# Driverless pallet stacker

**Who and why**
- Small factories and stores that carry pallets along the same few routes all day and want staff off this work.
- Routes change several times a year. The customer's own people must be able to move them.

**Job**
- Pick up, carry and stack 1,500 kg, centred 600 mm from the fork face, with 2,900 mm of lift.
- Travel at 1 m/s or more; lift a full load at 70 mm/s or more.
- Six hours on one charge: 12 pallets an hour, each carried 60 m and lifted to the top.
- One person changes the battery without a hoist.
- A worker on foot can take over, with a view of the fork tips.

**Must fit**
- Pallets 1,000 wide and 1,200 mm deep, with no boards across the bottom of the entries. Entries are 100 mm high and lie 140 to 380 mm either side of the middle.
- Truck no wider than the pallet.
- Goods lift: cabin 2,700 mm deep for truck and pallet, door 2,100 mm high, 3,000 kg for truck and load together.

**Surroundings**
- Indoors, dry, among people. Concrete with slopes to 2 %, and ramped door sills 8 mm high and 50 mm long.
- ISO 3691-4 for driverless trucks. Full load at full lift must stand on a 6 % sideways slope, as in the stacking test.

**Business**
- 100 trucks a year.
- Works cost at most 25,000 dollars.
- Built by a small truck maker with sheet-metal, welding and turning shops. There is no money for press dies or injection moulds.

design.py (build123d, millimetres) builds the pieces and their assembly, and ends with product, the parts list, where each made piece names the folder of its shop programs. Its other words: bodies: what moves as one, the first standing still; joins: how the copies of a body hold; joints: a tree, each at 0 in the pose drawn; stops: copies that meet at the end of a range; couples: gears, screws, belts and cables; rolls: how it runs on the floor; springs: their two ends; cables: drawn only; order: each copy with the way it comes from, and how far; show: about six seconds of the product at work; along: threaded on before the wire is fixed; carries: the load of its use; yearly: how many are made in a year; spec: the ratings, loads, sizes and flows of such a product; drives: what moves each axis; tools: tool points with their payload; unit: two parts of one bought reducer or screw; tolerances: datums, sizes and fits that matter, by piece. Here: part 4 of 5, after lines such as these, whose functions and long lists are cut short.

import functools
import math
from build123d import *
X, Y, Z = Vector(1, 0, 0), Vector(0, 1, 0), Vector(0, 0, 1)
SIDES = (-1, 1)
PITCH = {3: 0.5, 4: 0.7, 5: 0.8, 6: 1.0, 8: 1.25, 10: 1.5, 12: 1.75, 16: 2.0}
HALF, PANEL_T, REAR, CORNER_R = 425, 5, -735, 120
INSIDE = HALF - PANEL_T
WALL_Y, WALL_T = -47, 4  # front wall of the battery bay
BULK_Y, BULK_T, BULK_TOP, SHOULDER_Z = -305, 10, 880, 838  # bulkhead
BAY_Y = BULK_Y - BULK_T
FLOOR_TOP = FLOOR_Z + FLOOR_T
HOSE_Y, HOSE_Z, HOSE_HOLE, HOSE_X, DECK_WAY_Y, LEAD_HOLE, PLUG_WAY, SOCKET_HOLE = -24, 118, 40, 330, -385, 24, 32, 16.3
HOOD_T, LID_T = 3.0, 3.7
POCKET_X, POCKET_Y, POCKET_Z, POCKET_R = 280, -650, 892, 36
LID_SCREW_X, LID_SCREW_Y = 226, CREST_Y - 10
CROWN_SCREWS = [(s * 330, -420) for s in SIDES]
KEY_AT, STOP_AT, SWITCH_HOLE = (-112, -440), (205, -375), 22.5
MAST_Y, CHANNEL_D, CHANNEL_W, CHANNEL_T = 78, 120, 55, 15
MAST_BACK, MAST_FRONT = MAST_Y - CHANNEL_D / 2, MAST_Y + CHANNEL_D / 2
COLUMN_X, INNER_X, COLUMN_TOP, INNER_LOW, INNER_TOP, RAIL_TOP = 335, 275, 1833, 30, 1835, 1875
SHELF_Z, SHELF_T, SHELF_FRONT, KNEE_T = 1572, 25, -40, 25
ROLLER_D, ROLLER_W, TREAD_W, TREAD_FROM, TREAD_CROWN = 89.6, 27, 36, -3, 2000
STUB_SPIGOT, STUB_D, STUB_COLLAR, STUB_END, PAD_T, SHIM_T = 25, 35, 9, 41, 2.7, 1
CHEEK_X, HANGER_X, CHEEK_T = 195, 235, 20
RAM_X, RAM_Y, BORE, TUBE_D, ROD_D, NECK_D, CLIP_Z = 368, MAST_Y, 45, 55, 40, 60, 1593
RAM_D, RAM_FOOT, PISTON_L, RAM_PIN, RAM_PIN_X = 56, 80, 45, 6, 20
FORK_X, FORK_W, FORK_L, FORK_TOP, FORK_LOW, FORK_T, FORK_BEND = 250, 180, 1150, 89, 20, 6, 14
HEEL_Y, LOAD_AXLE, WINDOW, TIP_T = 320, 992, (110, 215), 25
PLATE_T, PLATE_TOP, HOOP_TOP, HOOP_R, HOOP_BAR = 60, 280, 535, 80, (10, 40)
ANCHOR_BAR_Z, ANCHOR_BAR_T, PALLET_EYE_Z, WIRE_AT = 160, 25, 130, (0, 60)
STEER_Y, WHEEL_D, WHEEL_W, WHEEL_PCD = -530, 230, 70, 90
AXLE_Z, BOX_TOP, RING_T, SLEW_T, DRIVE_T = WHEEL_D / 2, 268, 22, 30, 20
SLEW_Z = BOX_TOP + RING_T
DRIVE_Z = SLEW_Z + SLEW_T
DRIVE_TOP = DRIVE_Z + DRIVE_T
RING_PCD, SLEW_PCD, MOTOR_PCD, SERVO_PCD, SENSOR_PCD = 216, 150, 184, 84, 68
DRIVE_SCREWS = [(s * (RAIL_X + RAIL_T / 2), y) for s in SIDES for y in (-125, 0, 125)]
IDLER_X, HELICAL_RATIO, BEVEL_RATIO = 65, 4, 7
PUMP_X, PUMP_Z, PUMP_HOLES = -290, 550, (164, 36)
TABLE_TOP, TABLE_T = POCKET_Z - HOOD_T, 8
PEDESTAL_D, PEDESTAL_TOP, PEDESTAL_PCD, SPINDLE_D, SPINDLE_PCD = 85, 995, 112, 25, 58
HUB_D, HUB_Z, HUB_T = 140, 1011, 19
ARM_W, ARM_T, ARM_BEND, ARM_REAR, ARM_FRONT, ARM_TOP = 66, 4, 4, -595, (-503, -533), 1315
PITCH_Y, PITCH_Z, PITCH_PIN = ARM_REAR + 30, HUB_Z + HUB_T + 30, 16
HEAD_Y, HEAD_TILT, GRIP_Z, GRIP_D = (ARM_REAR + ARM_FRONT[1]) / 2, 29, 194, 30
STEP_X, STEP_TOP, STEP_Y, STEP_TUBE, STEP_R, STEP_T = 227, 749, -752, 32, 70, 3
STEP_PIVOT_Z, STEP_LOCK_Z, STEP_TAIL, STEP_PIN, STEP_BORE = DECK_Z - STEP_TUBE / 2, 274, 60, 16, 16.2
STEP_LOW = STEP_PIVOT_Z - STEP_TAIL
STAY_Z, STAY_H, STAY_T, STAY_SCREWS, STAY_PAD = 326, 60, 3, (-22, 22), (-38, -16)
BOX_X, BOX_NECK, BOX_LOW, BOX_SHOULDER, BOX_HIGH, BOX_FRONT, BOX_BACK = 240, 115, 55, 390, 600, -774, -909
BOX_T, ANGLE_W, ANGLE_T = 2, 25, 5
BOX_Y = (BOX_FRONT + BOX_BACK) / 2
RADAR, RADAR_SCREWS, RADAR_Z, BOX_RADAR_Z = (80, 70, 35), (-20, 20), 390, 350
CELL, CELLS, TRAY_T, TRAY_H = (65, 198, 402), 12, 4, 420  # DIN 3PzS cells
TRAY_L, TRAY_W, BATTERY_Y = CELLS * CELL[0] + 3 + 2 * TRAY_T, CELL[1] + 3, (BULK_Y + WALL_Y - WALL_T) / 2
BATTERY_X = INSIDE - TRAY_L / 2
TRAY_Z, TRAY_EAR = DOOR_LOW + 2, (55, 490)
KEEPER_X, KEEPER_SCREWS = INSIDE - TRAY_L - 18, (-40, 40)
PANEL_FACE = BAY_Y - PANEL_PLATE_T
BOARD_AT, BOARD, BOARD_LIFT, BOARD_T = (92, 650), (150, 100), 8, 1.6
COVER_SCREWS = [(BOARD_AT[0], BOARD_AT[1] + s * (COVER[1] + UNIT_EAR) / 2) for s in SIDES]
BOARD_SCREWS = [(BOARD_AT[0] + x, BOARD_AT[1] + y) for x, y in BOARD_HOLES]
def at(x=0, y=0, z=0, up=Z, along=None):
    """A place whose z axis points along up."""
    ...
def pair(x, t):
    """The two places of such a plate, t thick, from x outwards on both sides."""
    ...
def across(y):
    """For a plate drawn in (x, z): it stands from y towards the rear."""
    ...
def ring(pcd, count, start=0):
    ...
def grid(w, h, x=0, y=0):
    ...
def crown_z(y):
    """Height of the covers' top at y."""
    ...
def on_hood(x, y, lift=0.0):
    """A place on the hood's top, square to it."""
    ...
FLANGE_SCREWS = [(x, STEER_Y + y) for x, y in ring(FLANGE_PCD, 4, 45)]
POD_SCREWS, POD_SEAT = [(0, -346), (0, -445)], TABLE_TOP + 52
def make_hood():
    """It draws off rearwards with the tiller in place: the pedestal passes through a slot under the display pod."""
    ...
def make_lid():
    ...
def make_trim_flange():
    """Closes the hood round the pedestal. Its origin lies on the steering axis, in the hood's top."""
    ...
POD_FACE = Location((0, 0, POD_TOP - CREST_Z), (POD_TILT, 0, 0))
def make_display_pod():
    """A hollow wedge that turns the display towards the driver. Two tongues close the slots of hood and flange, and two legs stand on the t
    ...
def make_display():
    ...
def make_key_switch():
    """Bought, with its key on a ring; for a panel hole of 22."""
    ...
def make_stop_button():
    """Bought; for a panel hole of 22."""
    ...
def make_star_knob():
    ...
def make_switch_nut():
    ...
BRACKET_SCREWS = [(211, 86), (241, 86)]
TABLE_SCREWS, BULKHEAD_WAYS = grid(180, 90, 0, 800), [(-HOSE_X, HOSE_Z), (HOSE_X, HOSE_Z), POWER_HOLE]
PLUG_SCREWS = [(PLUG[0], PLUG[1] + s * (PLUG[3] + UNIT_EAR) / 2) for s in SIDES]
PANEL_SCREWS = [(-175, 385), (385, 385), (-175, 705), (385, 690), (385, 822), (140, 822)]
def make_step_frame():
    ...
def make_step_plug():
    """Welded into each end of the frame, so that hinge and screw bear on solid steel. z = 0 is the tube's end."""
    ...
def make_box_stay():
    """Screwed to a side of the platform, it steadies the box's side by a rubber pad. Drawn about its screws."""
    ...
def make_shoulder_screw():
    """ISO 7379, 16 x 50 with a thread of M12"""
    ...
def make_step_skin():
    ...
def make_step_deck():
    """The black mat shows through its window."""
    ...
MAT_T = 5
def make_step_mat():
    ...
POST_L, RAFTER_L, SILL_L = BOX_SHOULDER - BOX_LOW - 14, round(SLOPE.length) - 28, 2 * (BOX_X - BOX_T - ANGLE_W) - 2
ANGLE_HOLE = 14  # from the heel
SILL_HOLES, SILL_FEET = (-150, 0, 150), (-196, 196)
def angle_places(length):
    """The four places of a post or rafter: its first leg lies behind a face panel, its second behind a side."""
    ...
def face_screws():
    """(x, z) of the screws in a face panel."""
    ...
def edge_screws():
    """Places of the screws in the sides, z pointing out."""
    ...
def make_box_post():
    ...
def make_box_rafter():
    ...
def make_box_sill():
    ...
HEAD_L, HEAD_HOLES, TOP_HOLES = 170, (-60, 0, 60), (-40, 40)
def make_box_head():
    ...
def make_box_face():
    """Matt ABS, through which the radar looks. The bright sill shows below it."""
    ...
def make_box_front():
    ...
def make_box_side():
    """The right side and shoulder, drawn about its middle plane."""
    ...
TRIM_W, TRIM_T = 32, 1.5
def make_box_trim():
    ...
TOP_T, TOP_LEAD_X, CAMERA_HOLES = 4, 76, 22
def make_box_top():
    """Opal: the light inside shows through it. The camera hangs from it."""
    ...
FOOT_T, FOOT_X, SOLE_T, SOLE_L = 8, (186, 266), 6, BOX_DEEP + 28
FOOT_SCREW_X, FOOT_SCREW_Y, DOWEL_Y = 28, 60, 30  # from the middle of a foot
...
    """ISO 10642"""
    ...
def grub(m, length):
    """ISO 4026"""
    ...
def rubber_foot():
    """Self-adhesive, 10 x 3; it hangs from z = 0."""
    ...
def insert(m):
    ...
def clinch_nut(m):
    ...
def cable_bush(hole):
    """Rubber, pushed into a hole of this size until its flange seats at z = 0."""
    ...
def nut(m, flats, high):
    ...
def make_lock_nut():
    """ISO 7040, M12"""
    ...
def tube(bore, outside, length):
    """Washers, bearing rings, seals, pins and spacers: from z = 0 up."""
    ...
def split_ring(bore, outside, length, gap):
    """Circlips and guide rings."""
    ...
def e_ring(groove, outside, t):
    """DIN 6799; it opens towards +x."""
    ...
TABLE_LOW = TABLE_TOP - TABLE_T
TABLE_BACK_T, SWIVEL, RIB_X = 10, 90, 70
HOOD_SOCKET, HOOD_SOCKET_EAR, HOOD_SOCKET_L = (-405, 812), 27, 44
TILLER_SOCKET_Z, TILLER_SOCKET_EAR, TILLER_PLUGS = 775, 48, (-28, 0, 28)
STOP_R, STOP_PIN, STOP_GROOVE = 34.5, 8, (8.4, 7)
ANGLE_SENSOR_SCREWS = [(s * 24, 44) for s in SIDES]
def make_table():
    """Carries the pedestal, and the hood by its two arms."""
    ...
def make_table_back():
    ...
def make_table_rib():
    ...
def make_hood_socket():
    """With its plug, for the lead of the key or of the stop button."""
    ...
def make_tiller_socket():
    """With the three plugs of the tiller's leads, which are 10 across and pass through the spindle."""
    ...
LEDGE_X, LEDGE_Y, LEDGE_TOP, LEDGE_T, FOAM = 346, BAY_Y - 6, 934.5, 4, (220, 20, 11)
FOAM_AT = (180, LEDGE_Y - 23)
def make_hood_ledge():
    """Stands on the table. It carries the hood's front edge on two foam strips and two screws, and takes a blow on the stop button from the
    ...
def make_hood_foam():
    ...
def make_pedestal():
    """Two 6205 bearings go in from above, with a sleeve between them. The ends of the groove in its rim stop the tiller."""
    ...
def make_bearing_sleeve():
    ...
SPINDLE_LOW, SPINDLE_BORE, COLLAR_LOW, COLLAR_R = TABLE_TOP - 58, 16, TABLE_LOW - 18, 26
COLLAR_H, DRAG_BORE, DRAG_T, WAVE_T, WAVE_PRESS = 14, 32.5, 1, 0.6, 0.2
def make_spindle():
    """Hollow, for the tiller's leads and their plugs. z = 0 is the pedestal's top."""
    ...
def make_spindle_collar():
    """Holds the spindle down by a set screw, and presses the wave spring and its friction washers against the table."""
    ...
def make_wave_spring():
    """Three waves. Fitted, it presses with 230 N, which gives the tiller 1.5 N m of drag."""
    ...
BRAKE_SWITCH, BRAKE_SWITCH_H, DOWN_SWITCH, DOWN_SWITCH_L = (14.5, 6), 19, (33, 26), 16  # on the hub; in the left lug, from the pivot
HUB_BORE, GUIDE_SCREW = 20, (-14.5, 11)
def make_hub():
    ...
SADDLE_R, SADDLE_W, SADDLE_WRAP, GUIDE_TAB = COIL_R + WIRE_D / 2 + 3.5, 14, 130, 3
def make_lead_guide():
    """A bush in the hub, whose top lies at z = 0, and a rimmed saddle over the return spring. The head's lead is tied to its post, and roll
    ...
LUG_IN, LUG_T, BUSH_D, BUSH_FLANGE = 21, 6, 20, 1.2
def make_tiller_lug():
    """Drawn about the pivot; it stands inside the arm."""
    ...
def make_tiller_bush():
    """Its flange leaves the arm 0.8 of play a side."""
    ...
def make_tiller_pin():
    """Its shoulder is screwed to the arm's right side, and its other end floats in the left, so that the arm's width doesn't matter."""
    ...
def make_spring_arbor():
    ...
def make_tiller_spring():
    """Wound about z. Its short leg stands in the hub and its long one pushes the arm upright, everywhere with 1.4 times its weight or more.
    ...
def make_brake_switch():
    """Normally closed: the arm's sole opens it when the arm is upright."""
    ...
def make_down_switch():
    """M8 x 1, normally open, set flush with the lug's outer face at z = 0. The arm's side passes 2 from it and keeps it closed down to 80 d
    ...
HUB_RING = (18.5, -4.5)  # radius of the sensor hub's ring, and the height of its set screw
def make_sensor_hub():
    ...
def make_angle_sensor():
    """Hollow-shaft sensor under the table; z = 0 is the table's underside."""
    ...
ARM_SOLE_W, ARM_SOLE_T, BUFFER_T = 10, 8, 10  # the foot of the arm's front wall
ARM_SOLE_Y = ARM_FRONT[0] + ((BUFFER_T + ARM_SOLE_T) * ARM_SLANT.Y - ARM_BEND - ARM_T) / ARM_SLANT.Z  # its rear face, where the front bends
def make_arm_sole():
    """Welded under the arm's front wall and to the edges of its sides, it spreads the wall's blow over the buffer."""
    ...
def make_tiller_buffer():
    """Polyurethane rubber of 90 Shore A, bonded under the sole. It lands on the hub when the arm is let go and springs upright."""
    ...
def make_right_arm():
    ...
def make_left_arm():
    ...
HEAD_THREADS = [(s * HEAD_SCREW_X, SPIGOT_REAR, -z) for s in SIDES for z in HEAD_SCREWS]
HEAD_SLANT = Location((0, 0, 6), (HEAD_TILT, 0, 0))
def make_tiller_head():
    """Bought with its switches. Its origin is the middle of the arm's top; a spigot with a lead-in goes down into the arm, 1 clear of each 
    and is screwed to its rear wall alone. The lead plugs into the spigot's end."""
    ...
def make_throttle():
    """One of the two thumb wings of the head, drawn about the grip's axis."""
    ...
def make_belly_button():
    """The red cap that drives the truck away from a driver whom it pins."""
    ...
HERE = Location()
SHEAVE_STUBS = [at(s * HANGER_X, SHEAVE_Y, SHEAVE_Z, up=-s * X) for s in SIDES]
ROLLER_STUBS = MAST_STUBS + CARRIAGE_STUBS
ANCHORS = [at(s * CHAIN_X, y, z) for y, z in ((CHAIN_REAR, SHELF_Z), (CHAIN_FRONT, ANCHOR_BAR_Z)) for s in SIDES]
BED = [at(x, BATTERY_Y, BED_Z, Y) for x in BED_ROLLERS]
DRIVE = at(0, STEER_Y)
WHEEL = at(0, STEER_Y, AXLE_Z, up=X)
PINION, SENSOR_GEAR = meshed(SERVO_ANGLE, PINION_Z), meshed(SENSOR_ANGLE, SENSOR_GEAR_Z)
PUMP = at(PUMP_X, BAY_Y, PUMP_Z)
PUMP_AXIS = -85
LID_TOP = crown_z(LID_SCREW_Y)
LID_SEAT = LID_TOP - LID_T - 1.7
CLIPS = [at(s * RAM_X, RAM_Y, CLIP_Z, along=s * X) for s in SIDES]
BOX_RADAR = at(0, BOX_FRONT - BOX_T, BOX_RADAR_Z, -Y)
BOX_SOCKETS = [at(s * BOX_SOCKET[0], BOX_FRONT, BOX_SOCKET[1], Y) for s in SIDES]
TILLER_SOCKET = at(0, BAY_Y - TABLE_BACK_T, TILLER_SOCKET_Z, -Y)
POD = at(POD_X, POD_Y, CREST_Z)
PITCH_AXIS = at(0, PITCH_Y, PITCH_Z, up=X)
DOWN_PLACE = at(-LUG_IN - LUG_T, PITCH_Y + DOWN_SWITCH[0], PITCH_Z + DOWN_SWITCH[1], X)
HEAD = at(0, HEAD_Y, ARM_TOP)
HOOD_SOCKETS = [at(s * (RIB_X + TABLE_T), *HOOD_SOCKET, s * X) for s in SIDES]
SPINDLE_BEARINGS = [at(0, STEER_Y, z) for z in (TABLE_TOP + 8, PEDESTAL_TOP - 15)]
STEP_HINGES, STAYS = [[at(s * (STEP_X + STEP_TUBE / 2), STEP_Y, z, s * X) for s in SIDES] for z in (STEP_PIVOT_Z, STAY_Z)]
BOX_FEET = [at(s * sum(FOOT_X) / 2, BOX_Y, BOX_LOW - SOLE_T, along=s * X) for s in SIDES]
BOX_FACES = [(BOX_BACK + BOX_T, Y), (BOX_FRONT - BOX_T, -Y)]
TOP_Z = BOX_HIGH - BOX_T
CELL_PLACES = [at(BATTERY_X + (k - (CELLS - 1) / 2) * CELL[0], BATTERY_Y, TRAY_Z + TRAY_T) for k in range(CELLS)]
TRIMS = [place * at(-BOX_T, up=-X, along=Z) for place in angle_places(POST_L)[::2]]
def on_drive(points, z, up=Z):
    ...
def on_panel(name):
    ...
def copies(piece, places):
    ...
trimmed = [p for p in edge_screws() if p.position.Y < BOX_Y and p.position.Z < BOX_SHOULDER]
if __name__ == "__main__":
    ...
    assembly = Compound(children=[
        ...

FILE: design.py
        *copies(cap(8, 20), [p * at(COLUMN_X - RAM_X + CLIP_FOOT, s * FLANGE_Y, CLIP_T / 2, X) for p in CLIPS for s in SIDES]),  # Clip screw
        at(0, WALL_Y, HOSE_Z, Y) * make_hose_tee(),  # Hose tee-1
        at(0, WALL_Y - WALL_T, HOSE_Z, -Y) * nut(16, 24, 8),  # Tee nut-1

        *copies(make_inner_rail(), [at(s * INNER_X, MAST_Y, INNER_LOW, along=-s * X) for s in SIDES]),  # Inner rail
        at(z=INNER_TOP) * make_top_tie(),  # Top tie-1
        across(MAST_BACK) * make_low_tie(),  # Low tie-1
        *copies(cap(8, 30), [at(x, MAST_BACK - LOW_TIE_T, z, -Y) for x, z in LOW_TIE_SCREWS]),  # Low tie screw
        *copies(make_hanger(), pair(HANGER_X, CHEEK_T)),  # Hanger
        *copies(make_stub_axle(), ROLLER_STUBS + SHEAVE_STUBS),  # Stub axle
        *copies(split_ring(CLIP35[0], 41, CLIP35[1], 4), [p * Pos(0, 0, STUB_COLLAR + ROLLER_W) for p in ROLLER_STUBS + SHEAVE_STUBS]),  # Stub circlip
        *copies(tube(PAD_PEG + 0.2, 24, SHIM_T), [p * Pos(0, 0, STUB_END) for p in ROLLER_STUBS]),  # Pad shim
        *copies(make_thrust_pad(), [p * Pos(0, 0, STUB_END + SHIM_T) for p in ROLLER_STUBS]),  # Thrust pad
        *copies(tube(STUB_D, 52, ROLLER_W), [p * Pos(0, 0, STUB_COLLAR) for p in ROLLER_STUBS]),  # Mast roller inner
        *copies(make_mast_roller(), [p * Pos(0, 0, STUB_COLLAR + TREAD_FROM) for p in ROLLER_STUBS]),  # Mast roller
        *copies(tube(STUB_D, 48, ROLLER_W), [p * Pos(0, 0, STUB_COLLAR) for p in SHEAVE_STUBS]),  # Sheave bearing inner
        *copies(tube(48.1, SHEAVE_BORE, ROLLER_W), [p * Pos(0, 0, STUB_COLLAR) for p in SHEAVE_STUBS]),  # Sheave bearing outer
        *copies(split_ring(64, 75, 2.5, 14), [p * Pos(0, 0, STUB_COLLAR - 2.5) for p in SHEAVE_STUBS]),  # Sheave circlip
        *copies(make_sheave(), [p * Pos(0, 0, STUB_COLLAR) for p in SHEAVE_STUBS]),  # Sheave
        *copies(make_chain_anchor(), ANCHORS),  # Chain anchor
        *copies(nut(16, 24, 8), [p * Pos(0, 0, SHELF_T) for p in ANCHORS]),  # Anchor check nut
        *copies(nut(16, 24, 14.8), [p * at(up=-Z) for p in ANCHORS]),  # Anchor nut
        *copies(nut(16, 24, 14.8), [p * at(z=-14.8, up=-Z) for p in ANCHORS]),  # Anchor lock nut

        across(HEEL_Y) * make_carriage_plate(),  # Carriage plate-1
        at(0, HEEL_Y - HOOP_BAR[1] / 2) * make_hoop(),  # Hoop-1
        *copies(make_cheek(), pair(CHEEK_X, CHEEK_T)),  # Cheek
        at(z=ANCHOR_BAR_Z) * make_anchor_bar(),  # Anchor bar-1
        *copies(make_fork(), [at(s * FORK_X, HEEL_Y, FORK_TOP) for s in SIDES]),  # Fork
        *copies(make_fork_tip(), [at(s * FORK_X, HEEL_Y + BLADE_L, FORK_TOP - TIP_T) for s in SIDES]),  # Fork tip
        *copies(make_fork_rib(), [Pos(s * FORK_X, HEEL_Y) * p for s in SIDES for p in pair(FORK_W / 2 - FORK_T - RIB_T, RIB_T)]),  # Fork rib
        at(0, PLATE_Y, PALLET_EYE_Z, -Y) * make_pallet_sensor(),  # Pallet sensor-1
        *copies(cap(4, 30), [at(s * 22, PLATE_Y - 22, PALLET_EYE_Z, -Y) for s in SIDES]),  # Pallet sensor screw
        *copies(make_tip_sensor(), [at(s * FORK_X, HEEL_Y + BLADE_L + TIP_EYE_Y, FORK_TOP - TIP_T / 2, Y) for s in SIDES]),  # Tip sensor
        *copies(grub(5, 6), [at(s * FORK_X, HEEL_Y + BLADE_L + TIP_SCREW_Y, FORK_TOP - TIP_T / 2 - TIP_FLAT - 6, -Z) for s in SIDES]),  # Tip sensor screw

        at(0, STEER_Y, DRIVE_Z) * make_drive_plate(),  # Drive plate-1
        *copies(cap(12, 40), on_drive(DRIVE_SCREWS, DRIVE_TOP)),  # Drive plate screw
        at(0, STEER_Y, SLEW_Z) * make_slewing_inner(),  # Slewing inner ring-1
        at(0, STEER_Y, SLEW_Z) * make_slewing_outer(),  # Slewing outer ring-1
        *copies(cap(10, 30), on_drive(ring(SLEW_PCD, 6), DRIVE_TOP - SLEW_SEAT[1])),  # Slewing screw

        at(0, STEER_Y, BOX_TOP) * make_ring_gear(),  # Ring gear-1
        *copies(cap(8, 55), on_drive(ring(RING_PCD, 6, 30), SLEW_Z + RING_SEAT)),  # Ring screw
        at(-118, STEER_Y, SLEW_Z + DOG_Z, -X) * cap(10, 16),  # Steering dog-1
        *copies(cap(16, 40), on_drive(STEER_STOPS, DRIVE_TOP)),  # Steering stop
        *copies(make_steering_switch(), on_drive(STEER_SWITCHES, DRIVE_TOP)),  # Steering switch
        DRIVE * make_gearbox(),  # Gearbox-1
        DRIVE * make_gearbox_input(),  # Gearbox input-1
        at(IDLER_X, STEER_Y) * make_gearbox_idler(),  # Gearbox idler-1
        WHEEL * make_wheel_shaft(),  # Wheel shaft-1
        WHEEL * make_wheel_centre(),  # Wheel centre-1
        WHEEL * make_tyre(),  # Drive tyre-1
        *copies(cap(10, 30), [WHEEL * at(x, y, 4, -Z) for x, y in ring(WHEEL_PCD, 6)]),  # Wheel screw
        at(0, STEER_Y, DRIVE_TOP) * make_traction_motor(),  # Traction motor-1
        at(0, STEER_Y, DRIVE_TOP) * make_traction_rotor(),  # Traction rotor-1
        at(0, STEER_Y, DRIVE_TOP + MOTOR_L) * make_brake(),  # Brake-1
        at(0, STEER_Y, DRIVE_TOP + MOTOR_L + 1) * tube(SHAFT_D, 102, 8),  # Brake disc-1
        at(0, STEER_Y, DRIVE_TOP + MOTOR_L + BRAKE_L) * make_motor_encoder(),  # Motor encoder-1
        *copies(cap(8, 25), on_drive(ring(MOTOR_PCD, 4, 45), DRIVE_TOP + 10)),  # Motor screw
        *copies(make_steering_servo(), on_drive([SERVO_AT], DRIVE_TOP)),  # Steering servo
        *copies(cap(6, 25), on_drive(SERVO_SCREWS, DRIVE_TOP + 10)),  # Servo screw
        PINION * make_servo_shaft(),  # Servo shaft-1
        PINION * make_key(),  # Pinion key-1
        PINION * make_pinion(),  # Pinion-1
        PINION * at(up=-Z) * tube(8.4, 24, 2),  # Pinion washer-1
        PINION * at(z=-2, up=-Z) * cap(8, 16),  # Pinion screw-1
        *copies(make_steering_encoder(), on_drive([SENSOR_AT], DRIVE_TOP)),  # Steering encoder
        *copies(cap(4, 16), on_drive(SENSOR_SCREWS, DRIVE_TOP + 5)),  # Steering encoder screw
        SENSOR_GEAR * make_encoder_shaft(),  # Encoder shaft-1
        SENSOR_GEAR * make_sensor_gear(),  # Encoder gear-1
        SENSOR_GEAR * at(ENCODER_FLAT + 10, 0, SENSOR_GEAR_T + 7, X) * grub(5, 10),  # Gear set screw-1
        SENSOR_GEAR * at(z=-1, along=-X) * e_ring(8, 16, 1),  # Gear ring-1

        PUMP * make_power_pack(),  # Valve block-1
        PUMP * Pos(0, PUMP_AXIS, 30) * make_pump_motor(),  # Pump motor-1
        PUMP * Pos(TANK_X, PUMP_AXIS, -30) * make_oil_tank(),  # Oil tank-1
        *copies(cap(8, 20), [PUMP * at(x, -10, z, -Y) for x, z in grid(*PUMP_HOLES)]),  # Pump screw
        across(BAY_Y) * make_controller_plate(),  # Controller plate-1
        *copies(cap(6, 16), [at(x, PANEL_FACE, z, -Y) for x, z in PANEL_SCREWS]),  # Controller plate screw
        on_panel("Battery plug") * unit("Battery plug"),  # Battery plug-1
        *copies(cap(5, 12), [at(x, BULK_Y + 3, z, Y) for x, z in PLUG_SCREWS]),  # Plug screw
        on_panel("Minus bar") * unit("Minus bar"),  # Minus bar-1
        on_panel("Fuse block") * unit("Fuse block"),  # Fuse block-1
        on_panel("Main contactor") * unit("Main contactor"),  # Main contactor-1
        on_panel("Pump contactor") * unit("Pump contactor"),  # Pump contactor-1
        on_panel("Converter") * unit("Converter"),  # Converter-1
        on_panel("Steering driver") * unit("Steering driver"),  # Steering driver-1
        on_panel("Traction controller") * unit("Traction controller"),  # Traction controller-1
        on_panel("Safety relay") * unit("Safety relay"),  # Safety relay-1
        on_panel("Computer") * unit("Computer"),  # Computer-1
        on_panel("Radio") * unit("Radio"),  # Radio-1
        on_panel("Horn") * unit("Horn"),  # Horn-1
        *copies(cap(5, 10), [at(x, PANEL_FACE - 3, z, -Y) for x, z in UNIT_SCREWS]),  # Unit screw
        at(BOARD_AT[0], PANEL_FACE - BOARD_LIFT, BOARD_AT[1], -Y) * make_io_board(),  # IO board-1
        *copies(make_board_spacer(), [at(x, PANEL_FACE, z, -Y) for x, z in BOARD_SCREWS]),  # Board spacer
        *copies(cap(3, 6), [at(x, PANEL_FACE - BOARD_LIFT - BOARD_T, z, -Y) for x, z in BOARD_SCREWS]),  # Board screw
        at(BOARD_AT[0], PANEL_FACE, BOARD_AT[1], -Y) * make_board_cover(),  # Board cover-1
        *copies(cap(5, 10), [at(x, PANEL_FACE - 3, z, -Y) for x, z in COVER_SCREWS]),  # Cover screw
        at(BATTERY_X, BATTERY_Y, TRAY_Z) * make_tray(),  # Tray-1
        *copies(make_tray_side(), [Pos(BATTERY_X, BATTERY_Y, TRAY_Z) * across(y) for y in (-TRAY_W / 2, TRAY_W / 2 + TRAY_T)]),  # Tray side
        *copies(make_cell(), CELL_PLACES),  # Cell
        at(KEEPER_X, BATTERY_Y, FLOOR_TOP) * make_battery_keeper(),  # Battery keeper-1
        *copies(cap(10, 70), [at(KEEPER_X, BATTERY_Y + y, FLOOR_TOP + KEEPER_H) for y in KEEPER_SCREWS]),  # Keeper screw
        at(INSIDE - TRAY_L - 40, BATTERY_Y, FLOOR_TOP + KEEPER_CLAMP_Z, -X) * grub(10, 40),  # Battery clamp screw-1

        at(z=TABLE_LOW) * make_table(),  # Tiller table-1
        across(BAY_Y) * make_table_back(),  # Table back-1
        *copies(make_table_rib(), pair(RIB_X, TABLE_T)),  # Table rib
        HERE * make_hood_ledge(),  # Hood ledge-1
        *copies(make_hood_foam(), [at(s * FOAM_AT[0], FOAM_AT[1], LEDGE_TOP) for s in SIDES]),  # Hood foam
        *copies(clinch_nut(6), [at(x, y, LEDGE_TOP - LEDGE_T, -Z) for x, y in CROWN_SCREWS]),  # Ledge nut
        *copies(tube(6.4, 14, 5), [at(x, y, LEDGE_TOP) for x, y in CROWN_SCREWS]),  # Hood pad
        *copies(make_hood_socket(), HOOD_SOCKETS),  # Hood socket
        *copies(cap(4, 10), [p * Pos(s * HOOD_SOCKET_EAR, 0, 3) for p in HOOD_SOCKETS for s in SIDES]),  # Socket screw
        TILLER_SOCKET * make_tiller_socket(),  # Tiller socket-1
        *copies(cap(4, 10), [TILLER_SOCKET * Pos(s * TILLER_SOCKET_EAR, 0, 3) for s in SIDES]),  # Tiller socket screw
        *copies(cap(10, 20), [at(x, BAY_Y - TABLE_BACK_T, z, -Y) for x, z in TABLE_SCREWS]),  # Table screw
        at(0, STEER_Y, TABLE_TOP) * make_pedestal(),  # Pedestal-1
        *copies(cap(8, 20), on_drive(ring(PEDESTAL_PCD, 4), TABLE_TOP + 10)),  # Pedestal screw
        *copies(tube(25, 33.6, 15), SPINDLE_BEARINGS),  # Spindle bearing inner
        *copies(tube(34.2, 52, 15), SPINDLE_BEARINGS),  # Spindle bearing outer
        SPINDLE_BEARINGS[0] * Pos(0, 0, 15) * make_bearing_sleeve(),  # Bearing sleeve-1
        at(0, STEER_Y, PEDESTAL_TOP) * make_spindle(),  # Spindle-1
        at(0, STEER_Y, COLLAR_LOW) * make_spindle_collar(),  # Spindle collar-1
        at(0, STEER_Y - SPINDLE_D / 2 - 10, COLLAR_LOW + COLLAR_H / 2, -Y) * grub(8, 10),  # Collar screw-1
        *copies(tube(DRAG_BORE, 2 * COLLAR_R, DRAG_T), [at(0, STEER_Y, z) for z in (TABLE_LOW - DRAG_T, COLLAR_LOW + COLLAR_H)]),  # Friction washer
        at(0, STEER_Y, (TABLE_LOW + COLLAR_LOW + COLLAR_H) / 2) * make_wave_spring(),  # Wave spring-1
        at(STOP_R, STEER_Y, HUB_Z - 22) * tube(0, STOP_PIN, 22),  # Tiller stop-1
        at(0, STEER_Y, TABLE_LOW) * make_angle_sensor(),  # Tiller sensor-1
        at(0, STEER_Y, TABLE_LOW - 40) * make_sensor_hub(),  # Tiller sensor hub-1
        at(0, STEER_Y - SPINDLE_D / 2 - 6, TABLE_LOW - 40 + HUB_RING[1], -Y) * grub(4, 6),  # Sensor hub screw-1
        *copies(cap(4, 45), on_drive(ANGLE_SENSOR_SCREWS, TABLE_LOW - 40, -Z)),  # Tiller sensor screw
        at(0, STEER_Y, HUB_Z) * make_hub(),  # Tiller hub-1
        *copies(sunk(10, 30), on_drive(ring(SPINDLE_PCD, 2, 90), HUB_Z + HUB_T)),  # Hub screw
        *copies(make_tiller_lug(), [Pos(0, PITCH_Y, PITCH_Z) * p for p in pair(LUG_IN, LUG_T)]),  # Tiller lug
        *copies(make_tiller_bush(), [at(s * LUG_IN, PITCH_Y, PITCH_Z, s * X) for s in SIDES]),  # Tiller bush
        *copies(make_brake_switch(), on_drive([BRAKE_SWITCH], HUB_Z + HUB_T)),  # Brake switch
        *copies(cap(3, 25), on_drive([BRAKE_SWITCH], HUB_Z + HUB_T + BRAKE_SWITCH_H)),  # Brake switch screw
        DOWN_PLACE * make_down_switch(),  # Down switch-1
        PITCH_AXIS * make_tiller_pin(),  # Tiller pin-1
        PITCH_AXIS * make_spring_arbor(),  # Spring arbor-1
        PITCH_AXIS * make_tiller_spring(),  # Tiller spring-1
        at(0, STEER_Y, HUB_Z + HUB_T) * make_lead_guide(),  # Lead guide-1
        *copies(cap(3, 8), on_drive([GUIDE_SCREW], HUB_Z + HUB_T + GUIDE_TAB)),  # Guide screw
        PITCH_AXIS * Pos(0, 0, ARM_W / 2) * tube(6.4, 18, 1.6),  # Pivot washer-1
        PITCH_AXIS * Pos(0, 0, ARM_W / 2 + 1.6) * button(6, 16),  # Pivot screw-1
        at(0, PITCH_Y, PITCH_Z) * make_left_arm(),  # Left arm half-1
        at(0, PITCH_Y, PITCH_Z) * make_right_arm(),  # Right arm half-1
        at(0, ARM_SOLE_Y, HUB_Z + HUB_T + BUFFER_T) * make_arm_sole(),  # Arm sole-1
        at(0, ARM_SOLE_Y, HUB_Z + HUB_T) * make_tiller_buffer(),  # Tiller buffer-1
        HEAD * make_tiller_head(),  # Tiller head-1
        *copies(make_throttle(), [HEAD * HEAD_SLANT * at(s * 54, 0, GRIP_Z) for s in SIDES]),  # Throttle wing
        HEAD * HEAD_SLANT * make_belly_button(),  # Belly button-1
        *copies(button(6, 16), [HEAD * at(x, y - ARM_T, z, -Y) for x, y, z in HEAD_THREADS]),  # Head screw

        HERE * make_hood(),  # Hood-1
        *copies(tube(8.4, 24, 2), [at(s * POCKET_X, POCKET_Y, POCKET_Z) for s in SIDES]),  # Hood washer
        *copies(make_star_knob(), [at(s * POCKET_X, POCKET_Y, POCKET_Z + 2) for s in SIDES]),  # Hood screw
        *copies(tube(6.4, 14, 2), [at(x, y, crown_z(y) - 0.2) for x, y in CROWN_SCREWS]),  # Crown washer
        *copies(button(6, 20), [at(x, y, crown_z(y) + 1.7) for x, y in CROWN_SCREWS]),  # Crown screw
        *copies(tube(6.4, 14, 2), [at(s * LID_SCREW_X, LID_SCREW_Y, z) for z in (LID_SEAT, LID_TOP - 0.2) for s in SIDES]),  # Lid pad
        HERE * make_lid(),  # Battery lid-1
        *copies(button(6, 16), [at(s * LID_SCREW_X, LID_SCREW_Y, LID_TOP + 1.7) for s in SIDES]),  # Lid screw
        at(0, STEER_Y, crown_z(STEER_Y)) * make_trim_flange(),  # Trim flange-1
        HERE * make_display_pod(),  # Display pod-1
        *copies(cap(5, 60), [at(x, y, POD_SEAT) for x, y in POD_SCREWS]),  # Pod screw
        POD * POD_FACE * make_display(),  # Display-1
        *copies(insert(4), [on_hood(*p, 0.05) * at(up=-Z) for p in FLANGE_SCREWS]),  # Trim insert
        *copies(button(4, 8), [on_hood(*p, -HOOD_T) * at(up=-Z) for p in FLANGE_SCREWS]),  # Trim screw
        on_hood(*KEY_AT) * make_key_switch(),  # Key switch-1
        on_hood(*STOP_AT) * make_stop_button(),  # Stop button-1
        *copies(make_switch_nut(), [on_hood(*p, -HOOD_T - 5.04) for p in (KEY_AT, STOP_AT)]),  # Switch nut

        at(0, STEP_Y) * make_step_frame(),  # Platform frame-1
        *copies(make_step_plug(), [at(s * STEP_X, STEP_Y, STEP_LOW) for s in SIDES]),  # Platform plug
        across(STEP_Y - STEP_TUBE / 2) * make_step_skin(),  # Platform skin-1
        across(STEP_Y + STEP_TUBE / 2 + STEP_T) * make_step_deck(),  # Platform deck-1
        across(STEP_Y + STEP_TUBE / 2 + STEP_T + MAT_T) * make_step_mat(),  # Platform mat-1
        *copies(make_box_stay(), STAYS),  # Box stay
        *copies(button(4, 8), [p * Pos(0, z, STAY_T) for p in STAYS for z in STAY_SCREWS]),  # Stay screw
        *copies(rubber_foot(), [p * Pos(STAY_PAD[0], s * STAY_PAD[1]) for s, p in zip(SIDES, STAYS)]),  # Stay pad
        *copies(tube(17, 28, 2.5), STEP_HINGES),  # Hinge washer
        *copies(make_shoulder_screw(), [p * Pos(0, 0, 2.5) for p in STEP_HINGES]),  # Platform hinge screw
        *copies(tube(13, 24, 2.5), [p * at(z=-47.5, up=-Z) for p in STEP_HINGES]),  # Hinge nut washer
        *copies(make_lock_nut(), [p * at(z=-50, up=-Z, along=Y) for p in STEP_HINGES]),  # Hinge nut
        *copies(cap(8, 45), [at(s * (STEP_X + STEP_TUBE / 2), STEP_Y, STEP_LOCK_Z, s * X) for s in SIDES]),  # Platform stowing screw

        *copies(make_box_bracket(), [at(s * sum(FOOT_X) / 2) for s in SIDES]),  # Box bracket
        *copies(cap(8, 25), [at(s * x, REAR - FOOT_T, z, -Y) for s in SIDES for x, z in BRACKET_SCREWS]),  # Bracket screw
        *copies(tube(0, 6, 12), [BOX_FEET[0] * Pos(FOOT_SCREW_X, s * DOWEL_Y, 1 - FOOT_T) for s in SIDES]),  # Box dowel
        *copies(make_box_foot(), BOX_FEET),  # Box foot
        *copies(cap(6, 16), [p * Pos(FOOT_SCREW_X, s * FOOT_SCREW_Y, SOLE_T) for p in BOX_FEET for s in SIDES]),  # Foot screw
        *copies(make_box_sill(), [at(0, y, BOX_LOW, up=Z.cross(way), along=Z) for y, way in BOX_FACES]),  # Box sill
        *copies(clinch_nut(5), [at(x, y + way.Y * ANGLE_HOLE, BOX_LOW + ANGLE_T) for y, way in BOX_FACES for x in SILL_FEET]),  # Sill nut
        *copies(sunk(5, 16), [at(x, y + way.Y * ANGLE_HOLE, BOX_LOW - SOLE_T, -Z) for y, way in BOX_FACES for x in SILL_FEET]),  # Sill screw
        *copies(make_box_head(), [at(0, y, TOP_Z, up=way.cross(Z), along=-Z) for y, way in BOX_FACES]),  # Box head
        *copies(make_box_post(), angle_places(POST_L)),  # Box post
        *copies(make_box_rafter(), angle_places(RAFTER_L)),  # Box rafter
        across(BOX_BACK + BOX_T) * make_box_face(),  # Box face-1
        across(BOX_FRONT) * make_box_front(),  # Box front-1
        *copies(make_box_side(), [at(0, BOX_Y, along=s * X) for s in SIDES]),  # Box side
        *copies(make_box_trim(), TRIMS),  # Box trim
        *copies(button(4, 8), [at(x, BOX_BACK, z, -Y) for x, z in face_screws()]),  # Face screw
        *copies(button(4, 8), [at(x, BOX_FRONT, z, Y) for x, z in face_screws()]),  # Front screw
        *copies(button(4, 8), [p * Pos(0, 0, TRIM_T * (p in trimmed)) for p in edge_screws()]),  # Side screw
        at(0, BOX_Y, TOP_Z) * make_box_top(),  # Box top-1
        at(TOP_LEAD_X, BOX_Y, TOP_Z + TOP_T) * cable_bush(LEAD_HOLE),  # Box bush-1
        *copies(button(4, 10), [at(x, y + way.Y * ANGLE_HOLE, TOP_Z + TOP_T) for y, way in BOX_FACES for x in TOP_HOLES]),  # Top screw
        at(0, BOX_Y, TOP_Z) * make_camera(),  # Camera-1
        at(0, BOX_Y, TOP_Z - 92) * tube(32, 74, 22),  # Ring light-1
        *copies(button(4, 10), [at(0, BOX_Y + s * CAMERA_HOLES, TOP_Z + TOP_T) for s in SIDES]),  # Camera screw
        BOX_SOCKETS[0] * make_panel_socket(),  # Radar socket-1
        BOX_SOCKETS[1] * make_panel_socket(),  # Box socket-1
        *copies(nut(16, 22, 5), [p * at(z=-BOX_T, up=-Z) for p in BOX_SOCKETS]),  # Gland nut
        *copies(button(4, 8), [BOX_RADAR * at(x, 0, -BOX_T, -Z) for x in RADAR_SCREWS]),  # Box radar screw
    ])


# ---- The product

YELLOW, BLACK, ZINC, GLOSS = "#f0ad1c paint", "#1d1e20 paint", "zinc steel", "#101012 plastic"
S235, S355, C45, TOUGH, FREE = "mild steel S235", "structural steel S355", "steel C45", "alloy steel 42CrMo4", "free-cutting steel 11SMnPb30"
SHEET_ALU, BAR_ALU, BRONZE, ACETAL = "aluminium 5052-H32", "aluminium 6063-T6", "phosphor bronze", "acetal (POM)"
MADE = [  # material, finish, pieces
    (S235, YELLOW, ["Bulkhead", "Left panel", "Right panel", "Front wall", "Battery floor", "Battery guide", "Roller rail", "Deck", "Drive rail", "Mast block", "Lid bracket", "Step lug", "Door stop", "Door", "Door tongue",
                    "Skirt pad", "Radar post", "Platform frame", "Platform plug", "Platform skin", "Platform deck"]),
    (S235, BLACK, ["Ear", "Tube clip", "Guard lug", "Hoop", "Drive plate", "Tray", "Tray side", "Tiller table", "Table back", "Table rib", "Pedestal", "Tiller hub", "Tiller lug",
                   "Hood ledge", "Box bracket", "Box foot", "Box stay", "Battery keeper"]),
    (S355, BLACK, ["Leg", "Leg tie", "Gusset", "Left column", "Right column", "Column collar", "Crossmember", "Anchor shelf", "Knee", "Inner rail", "Top tie", "Low tie", "Hanger", "Stub axle",
                   "Carriage plate", "Cheek", "Anchor bar", "Fork", "Fork tip", "Fork rib", "Cylinder base", "Cylinder tube", "Cylinder neck", "Left arm half", "Right arm half"]),
    (S235, ZINC, ["Latch cam", "Caster shim"]), (S355, ZINC, ["Rocker"]), (FREE, ZINC, ["Roller spacer", "Bearing sleeve", "Spindle collar"]), (FREE, "blackened steel", ["Cylinder nut"]),
    (C45, "blackened steel", ["Rod end", "Rocker pin", "Roller axle", "Spindle", "Tiller pin"]), (TOUGH, "blackened steel", ["Sheave", "Ring gear", "Pinion", "Encoder gear"]),
    (C45, "steel", ["Piston"]), ("cast iron", "cast iron", ["Cylinder gland"]),
    ("hardened shaft steel", "chrome", ["Piston rod"]), (BRONZE, "bronze", ["Thrust pad", "Head pad", "Tiller bush"]), (ACETAL, "white plastic", ["Spring arbor"]), ("spring steel", "blackened steel", ["Tiller spring"]),
    ("ABS", GLOSS, ["Hood", "Battery lid"]), ("PA12", GLOSS, ["Trim flange", "Display pod"]), ("PC", "clear", ["Guard"]), ("acrylic", "white plastic", ["Box top"]), ("rubber", "black rubber", ["Platform mat"]),
    (SHEET_ALU, BLACK, ["Box front", "Box side"]), (SHEET_ALU, "aluminium", ["Box trim", "Controller plate"]), (BAR_ALU, "aluminium", ["Box post", "Box rafter", "Box sill", "Box head"]),
    ("ABS", "#1d1e20 plastic", ["Box face"]), ("PA12", "grey plastic", ["Lead guide", "Board cover"]), ("FR4", "green", ["IO board"]), (S355, BLACK, ["Arm sole"]), ("rubber", "black rubber", ["Tiller buffer"])]

STANDARD = {  # screws are of class 8.8 or better, and those in tapped holes have a locking patch; neither is drawn
    "ISO4762 M3x6": ["Board screw"], "ISO4762 M3x8": ["Guide screw"], "ISO4762 M3x25": ["Brake switch screw"], "ISO4762 M4x10": ["Socket screw", "Tiller socket screw"], "ISO4762 M4x12": ["Radar screw"],
    "ISO4762 M4x16": ["Steering encoder screw"], "ISO4026 M5x6": ["Tip sensor screw"], "DIN6799 8": ["Gear ring"],
    "ISO4762 M4x30": ["Switch screw", "Pallet sensor screw"], "ISO4762 M4x45": ["Tiller sensor screw"], "ISO4762 M5x10": ["Cam screw", "Unit screw", "Cover screw"], "ISO4762 M5x12": ["Height encoder screw", "Plug screw"],
    "ISO4762 M5x60": ["Pod screw"], "ISO4762 M6x16": ["Controller plate screw", "Foot screw"], "ISO4762 M6x25": ["Servo screw"], "ISO4762 M8x16": ["Pinion screw"],
    "ISO4762 M8x20": ["Pump screw", "Pedestal screw", "Clip screw"], "ISO4762 M8x25": ["Motor screw", "Bracket screw"], "ISO4762 M10x70": ["Keeper screw"], "ISO4762 M8x30": ["Low tie screw"],
    "ISO4762 M8x45": ["Platform stowing screw"], "ISO4762 M8x55": ["Ring screw"],
    "ISO4762 M10x16": ["Steering dog"], "ISO4762 M10x20": ["Table screw"], "ISO4762 M10x25": ["Caster screw"], "ISO10642 M10x30": ["Hub screw"], "ISO4762 M10x30": ["Wheel screw", "Slewing screw"],
    "ISO4762 M12x40": ["Mast screw", "Drive plate screw"], "ISO4762 M12x50": ["Rod screw"], "ISO10642 M12x65": ["Cylinder screw"], "ISO4762 M16x40": ["Steering stop"],
    "ISO10642 M5x16": ["Sill screw"], "ISO4026 M4x6": ["Sensor hub screw"], "ISO4026 M5x10": ["Gear set screw"], "ISO4026 M8x10": ["Collar screw"], "ISO4026 M10x40": ["Battery clamp screw"],
    "ISO7380 M4x8": ["Face screw", "Front screw", "Side screw", "Trim screw", "Stay screw", "Box radar screw"], "ISO7380 M4x10": ["Top screw", "Camera screw"], "ISO7380 M5x12": ["Guard screw"],
    "ISO7380 M6x16": ["Lid screw", "Head screw", "Pivot screw"], "ISO7380 M6x20": ["Crown screw"], "INSERT M4x6": ["Trim insert"], "CLINCH M5": ["Sill nut"], "CLINCH M6": ["Lid nut", "Ledge nut"],
    "ISO4032 M16": ["Anchor nut", "Anchor lock nut"], "ISO4035 M16": ["Anchor check nut"], "ISO4035 M16x1.5": ["Tee nut"],
    "ORING 48x2": ["Gland O-ring"], "FOOT 10x3": ["Door pad", "Stay pad"], "ISO7089 M12": ["Hinge nut washer"], "ISO7040 M12": ["Hinge nut"], "ISO2338 6x12": ["Box dowel"],
    "BEARING 6204": ["Load bearing inner", "Load bearing outer"], "BEARING 6205": ["Spindle bearing inner", "Spindle bearing outer"]}


def thread(d, start, end, male=False, pitch=None):
    return {"male": male, "d": d, "pitch": pitch or PITCH[d], "from": list(start), "to": list(end)}


def tapped(d, points, z0, z1):
    return [thread(d, (*p, z0), (*p, z1)) for p in points]


def bought(name, material, finish, grams, threads=(), **more):
    return {"bought": name, "material": material, "finish": finish, "grams": grams, **({"threads": list(threads)} if threads else {}), **more}


GEARBOX = "wheel gearbox 28:1, helical and spiral bevel, oil-filled, wheel shaft on taper rollers"
MOTOR = "AC traction motor 24 V 1.5 kW 2700 rpm with 16 N m spring brake and two-channel encoder"
SERVO = "servo motor 24 V 300 W 3000 rpm with planetary reducer 50:1"
PACK = "hydraulic power pack 24 V 2.2 kW 7.7 l/min with 6 l tank, check valve, 13 MPa relief, solenoid lowering valve and 15 l/min flow regulator"
CASTER, SLEWING = "sprung swivel castor 150 x 58 with swing arm and stops, travel 12.5, preload 1.2 kN, polyurethane, plate 105 x 80", "sealed four-point slewing bearing 100 x 236 x 30 with centring collar and recess"
TILLER_HEAD, LATCH_UNIT = "tiller head with throttle, lift and horn switches on CAN, and a belly switch with two wired contacts", "quarter-turn latch 22"
MAST_ROLLER, SHEAVE_BEARING, DRIVE_WHEEL = "mast roller bearing 35 x 89.6, crowned tread 36, inner ring 27", "double-row ball bearing 3207-2RS, 35 x 72 x 27", "drive wheel 230 x 70, polyurethane on iron"
ENCODER, TILLER_SENSOR, CAMERA = "absolute multi-turn encoder 58, 24 V, CAN", "hollow-shaft angle sensor 25, two channels, 24 V", "line camera with LED ring light 24 V 8 W"
BED_ROLLER = "steel conveyor roller 30 x 200 on ball bearings, axle 10, 1.6 kN"
DARK, GREY, ALU, PU = "black plastic", "grey plastic", "aluminium", "#b5552d plastic"
PANEL_THREAD = [thread(22, (0, 0, 0), (0, 0, -16), True, 1.5)]
BOUGHT = {
    "Latch housing": bought(LATCH_UNIT, "zinc", "chrome", 90, PANEL_THREAD), "Latch handle": bought(LATCH_UNIT, "zinc", "chrome", 80, tapped(5, [(0, 0)], -19, -7)),
    "Latch nut": bought("panel nut M22 x 1.5", "steel", ZINC, 11, [thread(22, (0, 0, 0), (0, 0, 5), pitch=1.5)]), **{name: bought("ISO 7093 washer 5", "steel", ZINC, 1.5) for name in ("Cam washer", "Guard washer")},
    "Caster plate": bought(CASTER, "steel", ZINC, 1500), "Caster fork": bought(CASTER, "steel", ZINC, 1900), "Caster wheel": bought(CASTER, "polyurethane", PU, 2400),
    "Caster arm": bought(CASTER, "steel", ZINC, 850), "Caster spring": bought(CASTER, "spring steel", "blackened steel", 200),
    "Limit switch": bought("inductive limit switch 24 V, 8 mm range", "PBT", DARK, 40),
    "Height encoder": bought("draw-wire encoder 3 m, 24 V, CAN", "aluminium", ALU, 400), "Pallet sensor": bought("photoelectric pallet sensor 24 V with two through sockets", "PBT", DARK, 60),
    "Tip sensor": bought("photoelectric fork tip sensor 24 V, smooth barrel 12 with M8 plug", "stainless steel 304", "steel", 30),
    "Safety radar": bought("safety radar 24 V 2 W, PL d, field 100 x 40 degrees to 4 m, two safety outputs", "PBT", DARK, 220, tapped(4, [(x, 0) for x in RADAR_SCREWS], 0, 9)),
    "Pivot spring pin": bought("ISO 8752 spring pin 5 x 40", "spring steel", "blackened steel", 4), "Axle spring pin": bought("ISO 8752 spring pin 4 x 32", "spring steel", "blackened steel", 2),
    "Load roller": bought("load roller 80 x 70, polyurethane on steel, bore 47", "polyurethane", "black rubber", 900),
    "Rod seal": bought("rod seal 40 x 47 x 5", "rubber NBR", "black rubber", 3), "Wiper": bought("wiper ring 40 x 46 x 3.3", "rubber NBR", "black rubber", 2),
    "Piston seal": bought("polyurethane piston cup seal 45 x 35 x 7.5, 93 Shore A, 25 MPa", "rubber TPU", "#2a6fb0 plastic", 5), "Guide ring": bought("split guide ring 45 x 42 x 15", "POM", "white plastic", 6, flexible=True),
    "Burst valve": bought("hose-burst valve M16 x 1.5 with long swivel elbow", "steel", ZINC, 190, [thread(16, (0, 0, 0), (0, 0, -12), True, 1.5)]),
    "Hose tee": bought("bulkhead tee M16 x 1.5 with two swivel elbows", "steel", ZINC, 280, [thread(16, (0, 0, 0), (0, 0, -34), True, 1.5)]),
    "Pad shim": bought("shim washer 12 x 24 x 1", "steel", "steel", 3), "Tiller stop": bought("ISO 8752 spring pin 8 x 22", "spring steel", "blackened steel", 5),
    "Guard sleeve": bought("spacer sleeve 5.3 x 8 x 5", "steel", ZINC, 1), "Cylinder pin": bought("ISO 8752 spring pin 6 x 60", "spring steel", "blackened steel", 8),
    "Hood foam": bought("self-adhesive EPDM foam strip 20 x 11", "foam", "black rubber", 6),
    "Breather": bought("sintered breather filter M5", "brass", "brass", 2, [thread(5, (0, 0, 0), (0, 0, -4), True)]),
    "Stub circlip": bought("DIN 471 circlip 35", "spring steel", "blackened steel", 4, flexible=True), "Sheave circlip": bought("DIN 472 circlip 72", "spring steel", "blackened steel", 17, flexible=True),
    "Mast roller inner": bought(MAST_ROLLER, "steel", "steel", 240), "Mast roller": bought(MAST_ROLLER, "steel", "steel", 1080),
    "Sheave bearing inner": bought(SHEAVE_BEARING, "steel", "steel", 150), "Sheave bearing outer": bought(SHEAVE_BEARING, "steel", "steel", 290),
    "Chain anchor": bought("leaf chain anchor M16 with pin, for LH1044 chain", "steel", ZINC, 320, [thread(16, (0, 0, 40), (0, 0, -62), True)]),
    "Slewing inner ring": bought(SLEWING, "steel", "steel", 3700, tapped(10, ring(SLEW_PCD, 6), SLEW_T, 5)),
    "Slewing outer ring": bought(SLEWING, "steel", "steel", 3000, [thread(10, (-118, 0, DOG_Z), (-101, 0, DOG_Z))]),
    "Steering switch": bought("inductive switch M8 x 1, 24 V, 3 mm range", "brass", "chrome", 20, [thread(8, (0, 0, 0), (0, 0, -27), True, 1)]),
    "Gearbox": bought(GEARBOX, "cast iron", "#4a4f55 paint", 13000, tapped(8, ring(RING_PCD, 6, 30), BOX_TOP, BOX_TOP - 20)),
    "Gearbox input": bought(GEARBOX, "steel", "steel", 520), "Gearbox idler": bought(GEARBOX, "steel", "steel", 1300), "Wheel shaft": bought(GEARBOX, "steel", "steel", 3000, tapped(10, ring(WHEEL_PCD, 6), 18, 34)),
    "Wheel centre": bought(DRIVE_WHEEL, "cast iron", BLACK, 4800), "Drive tyre": bought(DRIVE_WHEEL, "polyurethane", PU, 1050),
    "Traction motor": bought(MOTOR, "aluminium", ALU, 11000), "Traction rotor": bought(MOTOR, "steel", "steel", 7000), "Brake": bought(MOTOR, "steel", ZINC, 3200),
    "Brake disc": bought(MOTOR, "steel", "steel", 300), "Motor encoder": bought(MOTOR, "aluminium", DARK, 150),
    "Steering servo": bought(SERVO, "aluminium", BLACK, 3300), "Servo shaft": bought(SERVO, "steel", "steel", 260, tapped(8, [(0, 0)], 0.5, 18.5)), "Pinion key": bought("DIN 6885 key 6 x 6 x 20", "steel", "steel", 6),
    **{f"{name} bush": bought(f"cable bush {hole} x 12", "rubber EPDM", "black rubber", hole // 5) for name, hole in (("Lead", LEAD_HOLE), ("Hose", HOSE_HOLE), ("Signal", PLUG_WAY), ("Skirt", PLUG_WAY), ("Box", LEAD_HOLE))},
    **{name: bought("rubber washer 6.4 x 14 x 2", "rubber EPDM", "black rubber", 1) for name in ("Lid pad", "Crown washer")},
    "Pivot washer": bought("ISO 7093 washer 6", "steel", "blackened steel", 3), "Pinion washer": bought("ISO 7093 washer 8", "steel", ZINC, 6), "Hood washer": bought("ISO 7093 washer 8", "steel", "blackened steel", 6),
    "Steering encoder": bought(ENCODER, "aluminium", ALU, 350), "Encoder shaft": bought(ENCODER, "steel", "steel", 40),
    "Valve block": bought(PACK, "aluminium", ALU, 5000), "Pump motor": bought(PACK, "steel", BLACK, 9500), "Oil tank": bought(PACK, "HDPE", "#ded8c4 plastic", 5900),
    "Battery plug": bought("battery plug and socket 350 A", "PC", "red plastic", 650), "Minus bar": bought("insulated bus bar 400 A with three M8 studs", "PBT", DARK, 250),
    "Fuse block": bought("fuse block 24 V: main 300 A and control 10 A on its feed; pump 160 A, drive 200 A and steering 30 A on its bus", "PBT", DARK, 600),
    "Main contactor": bought("contactor 24 V 400 A with magnetic blow-out and mirror contact", "PBT", DARK, 1300), "Pump contactor": bought("contactor 24 V 200 A", "PBT", DARK, 480),
    "Converter": bought("isolated DC converter 24 V to 24 V 150 W", "aluminium", ALU, 350), "Steering driver": bought("servo driver 24 V 20 A, 40 A peak, CAN", "aluminium", "#27508c paint", 550),
    "Traction controller": bought("AC motor controller 24 V 80 A, 250 A peak, with pre-charge from its key input, interlock and emergency-reverse inputs, brake output, CAN", "aluminium", DARK, 1900),
    "Safety relay": bought("configurable two-channel safety relay 24 V 6 A, 20 inputs, speed monitor and pulse watchdog, two contact paths, monitored reset and feedback input", "PA6", "yellow plastic", 450),
    "Computer": bought("fanless vehicle computer 24 V 25 W", "aluminium", "#55595e paint", 900), "Radio": bought("wireless LAN client 24 V 4 W, powered over its lead", "ABS", GREY, 120),
    "Horn": bought("horn 24 V 0.5 A", "steel", BLACK, 180),
    "Board spacer": bought("hexagon spacer M3 x 8, male and female", "brass", "brass", 2, [thread(3, (0, 0, 0), (0, 0, -6), True), thread(3, (0, 0, BOARD_LIFT), (0, 0, 2))]),
    "Battery roller": bought(BED_ROLLER, "steel", ZINC, 330), "Battery roller axle": bought(BED_ROLLER, "steel", "steel", 130),
    "Cell": bought("lead traction cell 2 V 240 Ah, DIN 3PzS", "PP", "#d9dad6 plastic", 14400),
    "Tiller sensor": bought(TILLER_SENSOR, "PBT", DARK, 90), "Tiller sensor hub": bought(TILLER_SENSOR, "aluminium", ALU, 30, [thread(4, (0, -HUB_RING[0], HUB_RING[1]), (0, -SPINDLE_D / 2, HUB_RING[1]))]),
    "Brake switch": bought("inductive block switch 24 V, 4 mm range, normally closed", "PBT", DARK, 6),
    "Down switch": bought("short flush inductive switch M8 x 1 with lock nut, 24 V, 4 mm range, normally open", "brass", "chrome", 8, [thread(8, (0, 0, LUG_T), (0, 0, 0), True, 1)]),
    "Friction washer": bought("friction washer 32.5 x 52 x 1", "phenolic laminate", "#6b5a48 plastic", 2),
    "Wave spring": bought("wave spring washer 32.5 x 52 x 0.6, three waves, free height 3.2", "spring steel", "blackened steel", 6, flexible=True),
    "Tiller head": bought(TILLER_HEAD, "PA6-GF30", "#1d1e20 plastic", 1350, [thread(6, (x, y, z), (x, y + 14, z)) for x, y, z in HEAD_THREADS]),
    "Throttle wing": bought(TILLER_HEAD, "PA6", "#f2cf1d plastic", 40), "Belly button": bought(TILLER_HEAD, "PA6", "#d0303c plastic", 60),
    "Display": bought("colour display 3.5 inch 24 V 3 W", "PC", "#5aa0e6 plastic", 90), "Key switch": bought("key switch 22: off, manual, automatic and a sprung reset, 24 V 10 A", "zinc", "chrome", 90, PANEL_THREAD),
    "Stop button": bought("emergency stop button 22, two contacts, 24 V 6 A", "PA6", "red plastic", 60, PANEL_THREAD),
    "Switch nut": bought("panel nut M22 x 1.5", "steel", ZINC, 11, [thread(22, (0, 0, 0), (0, 0, 5), pitch=1.5)]),
    "Camera": bought(CAMERA, "aluminium", DARK, 260, tapped(4, [(0, s * CAMERA_HOLES) for s in SIDES], 0, -8)), "Ring light": bought(CAMERA, "aluminium", "white plastic", 110),
    **{f"{name} socket": bought(f"keyed panel socket M16 x 1.5 with angled plug, {poles} poles, 24 V 2 A", "PA6", GREY, 40, [thread(16, (0, 0, 0), (0, 0, -10), True, 1.5)])
       for name, poles in (("Limit", 3), ("Encoder", 4), ("Carriage", 5), ("Radar", 6), ("Box", 8))},
    "Tiller socket": bought("socket block with three keyed M8 plugs of 3, 4 and 6 poles, 24 V 2 A", "PA6", GREY, 70),
    "Hood socket": bought("keyed socket with latching plug, 6 poles, 24 V 13 A", "PA6", GREY, 45), "Hood pad": bought("self-adhesive rubber washer 6.4 x 14 x 5", "rubber EPDM", "black rubber", 1),
    "Hood screw": bought("star knob 32 with M8 x 16 stud", "PA6", DARK, 22, [thread(8, (0, 0, 0), (0, 0, -16), True)]), "Hinge washer": bought("shim washer 17 x 28 x 2.5", "steel", ZINC, 8),
    "Platform hinge screw": bought("ISO 7379 shoulder screw 16 x 50, M12", "steel", "blackened steel", 130, [thread(12, (0, 0, -50), (0, 0, -68), True)]),
    **{name: bought("gland nut M16 x 1.5", "PA6", GREY, 2, [thread(16, (0, 0, 0), (0, 0, 5), pitch=1.5)]) for name in ("Gland nut", "Socket nut")}}
PLANNED = {  # threads between two made pieces, and fine ones
    "Cylinder neck": [thread(NUT_THREAD, (0, 0, NECK_L), (0, 0, NECK_L - THREAD_L), pitch=1.5)], "Cylinder nut": [thread(NUT_THREAD, (0, 0, 0), (0, 0, NUT_HEAD - 3), True, 1.5)],
    "Piston": [thread(16, (0, 0, PISTON_L + 4), (0, 0, PISTON_L + STUD_L), True)], "Rod end": [thread(16, (0, 0, -4), (0, 0, -STUD_L), True)],
    "Piston rod": [thread(16, (0, 0, 0), (0, 0, STUD_L + 4)), thread(16, (0, 0, ROD_L), (0, 0, ROD_L - STUD_L - 4))]}
PIECES = {name: {"folder": name.lower().replace(" ", "_"), "material": material, "finish": finish, **({"threads": PLANNED[name]} if name in PLANNED else {})} for material, finish, names in MADE for name in names}
BRIGHT = ("Face screw", "Front screw", "Side screw", "Top screw", "Stay screw", "Foot screw", "Crown screw", "Lid screw")
PIECES |= {name: {"bought": size, **({"finish": ZINC} if name in BRIGHT else {})} for size, names in STANDARD.items() for name in names} | BOUGHT
PIECES["Cylinder tube"]["stock"] = TUBE_STOCK


def n(name, *numbers):
    """The copies of a piece that have these numbers."""
    return [f"{name}-{k}" for k in numbers]


def upto(name, last, first=1):
    return n(name, *range(first, last + 1))


def one(*names):
    return [f"{name}-1" for name in names]


def joined(how, firsts, seconds):
    """Joins copies in pairs; the shorter list is spread evenly over the longer."""
    count = max(len(firsts), len(seconds))
    return [[firsts[k * len(firsts) // count], seconds[k * len(seconds) // count], how] for k in range(count)]


def put(names, way=None, travel=60, **more):
    step = {"put": [names] if isinstance(names, str) else names, **more}
    return step if way is None else {**step, "from": list(way), "travel": travel}


def sided(name, count, way, travel=60, first=1):
    """The left half of the copies comes from -way, the right half from way."""
    middle = first + count // 2
    return [put(upto(name, middle - 1, first), -way, travel), put(upto(name, first + count - 1, middle), way, travel)]


def steps(*listed):
    return [s for step in listed for s in (step if isinstance(step, list) else [step])]


def group(name, *listed):
    return {"group": name, "steps": steps(*listed)}


def out(place):
    return Plane(place).z_dir


def hinge(name, on, place, **more):
    return {"name": name, "type": "hinge", "on": on, "moves": name, "at": list(place.position), "axis": list(out(place)), **more}


PANELS, COLUMNS, ARM_HALVES = one("Left panel", "Right panel"), one("Left column", "Right column"), one("Left arm half", "Right arm half")
HAND = ("left", "right")


def stub_parts(numbers):
    return [c for name in ("Stub axle", "Stub circlip", "Pad shim", "Thrust pad", "Mast roller inner") for c in n(name, *numbers)]


BODIES = {
    "frame": [],
    "inner mast": [*one("Top tie", "Low tie"), *upto("Low tie screw", 4), *stub_parts(range(1, 5)), *n("Stub axle", 9, 10), *n("Stub circlip", 9, 10),
                   *[c for name in ("Inner rail", "Hanger", "Sheave bearing inner", "Piston", "Piston seal", "Guide ring", "Piston rod", "Rod end", "Rod screw") for c in upto(name, 2)]],
    "carriage": [*one("Carriage plate", "Hoop", "Anchor bar", "Pallet sensor"), *stub_parts(range(5, 9)), *upto("Fork rib", 4),
                 *[c for name in ("Cheek", "Fork", "Fork tip", "Tip sensor", "Tip sensor screw", "Pallet sensor screw") for c in upto(name, 2)],
                 *[c for name in ("Chain anchor", "Anchor check nut", "Anchor nut", "Anchor lock nut") for c in n(name, 3, 4)]],
    "steering": [*one("Gearbox", "Ring gear", "Slewing outer ring", "Steering dog"), *upto("Ring screw", 6)],
    "traction": [*one("Wheel shaft", "Wheel centre", "Drive tyre"), *upto("Wheel screw", 6)],
    "gearbox idler": one("Gearbox idler"), "traction rotor": one("Traction rotor", "Brake disc", "Gearbox input"),
    "pinion": one("Servo shaft", "Pinion key", "Pinion", "Pinion washer", "Pinion screw"), "encoder gear": one("Encoder shaft", "Encoder gear", "Gear set screw", "Gear ring"),
    "tiller swivel": [*one("Spindle", "Spindle collar", "Collar screw", "Tiller stop", "Tiller sensor hub", "Sensor hub screw", "Tiller hub", "Brake switch", "Brake switch screw",
                           "Down switch", "Lead guide", "Guide screw", "Spring arbor", "Tiller spring", "Wave spring"), "Friction washer-2",
                      *[c for name in ("Spindle bearing inner", "Hub screw", "Tiller lug", "Tiller bush") for c in upto(name, 2)]],
    "tiller pitch": [*ARM_HALVES, *one("Arm sole", "Tiller buffer", "Tiller pin", "Pivot washer", "Pivot screw", "Tiller head", "Belly button"), *upto("Throttle wing", 2), *upto("Head screw", 4)],
    "latch": one("Latch handle", "Latch cam", "Cam washer", "Cam screw"),
    **{f"mast roller {k}": n("Mast roller", k) for k in range(1, 9)}, **{f"battery roller {k}": n("Battery roller", k) for k in range(1, len(BED) + 1)},
    **{f"load roller {k}": n("Load roller", k) + n("Load bearing outer", 2 * k - 1, 2 * k) for k in range(1, 5)}}
for k, hand in enumerate(HAND, 1):
    BODIES |= {f"{hand} sheave": [f"{name}-{k}" for name in ("Sheave", "Sheave bearing outer", "Sheave circlip")], f"{hand} caster": n("Caster fork", k) + n("Caster spring", k),
               f"{hand} caster arm": n("Caster arm", k), f"{hand} caster wheel": n("Caster wheel", k),
               f"{hand} rocker": [*n("Rocker", 2 * k - 1, 2 * k), *n("Roller axle", 2 * k - 1, 2 * k), *[c for name in ("Axle spring pin", "Roller spacer", "Load bearing inner") for c in upto(name, 4 * k, 4 * k - 3)]]}
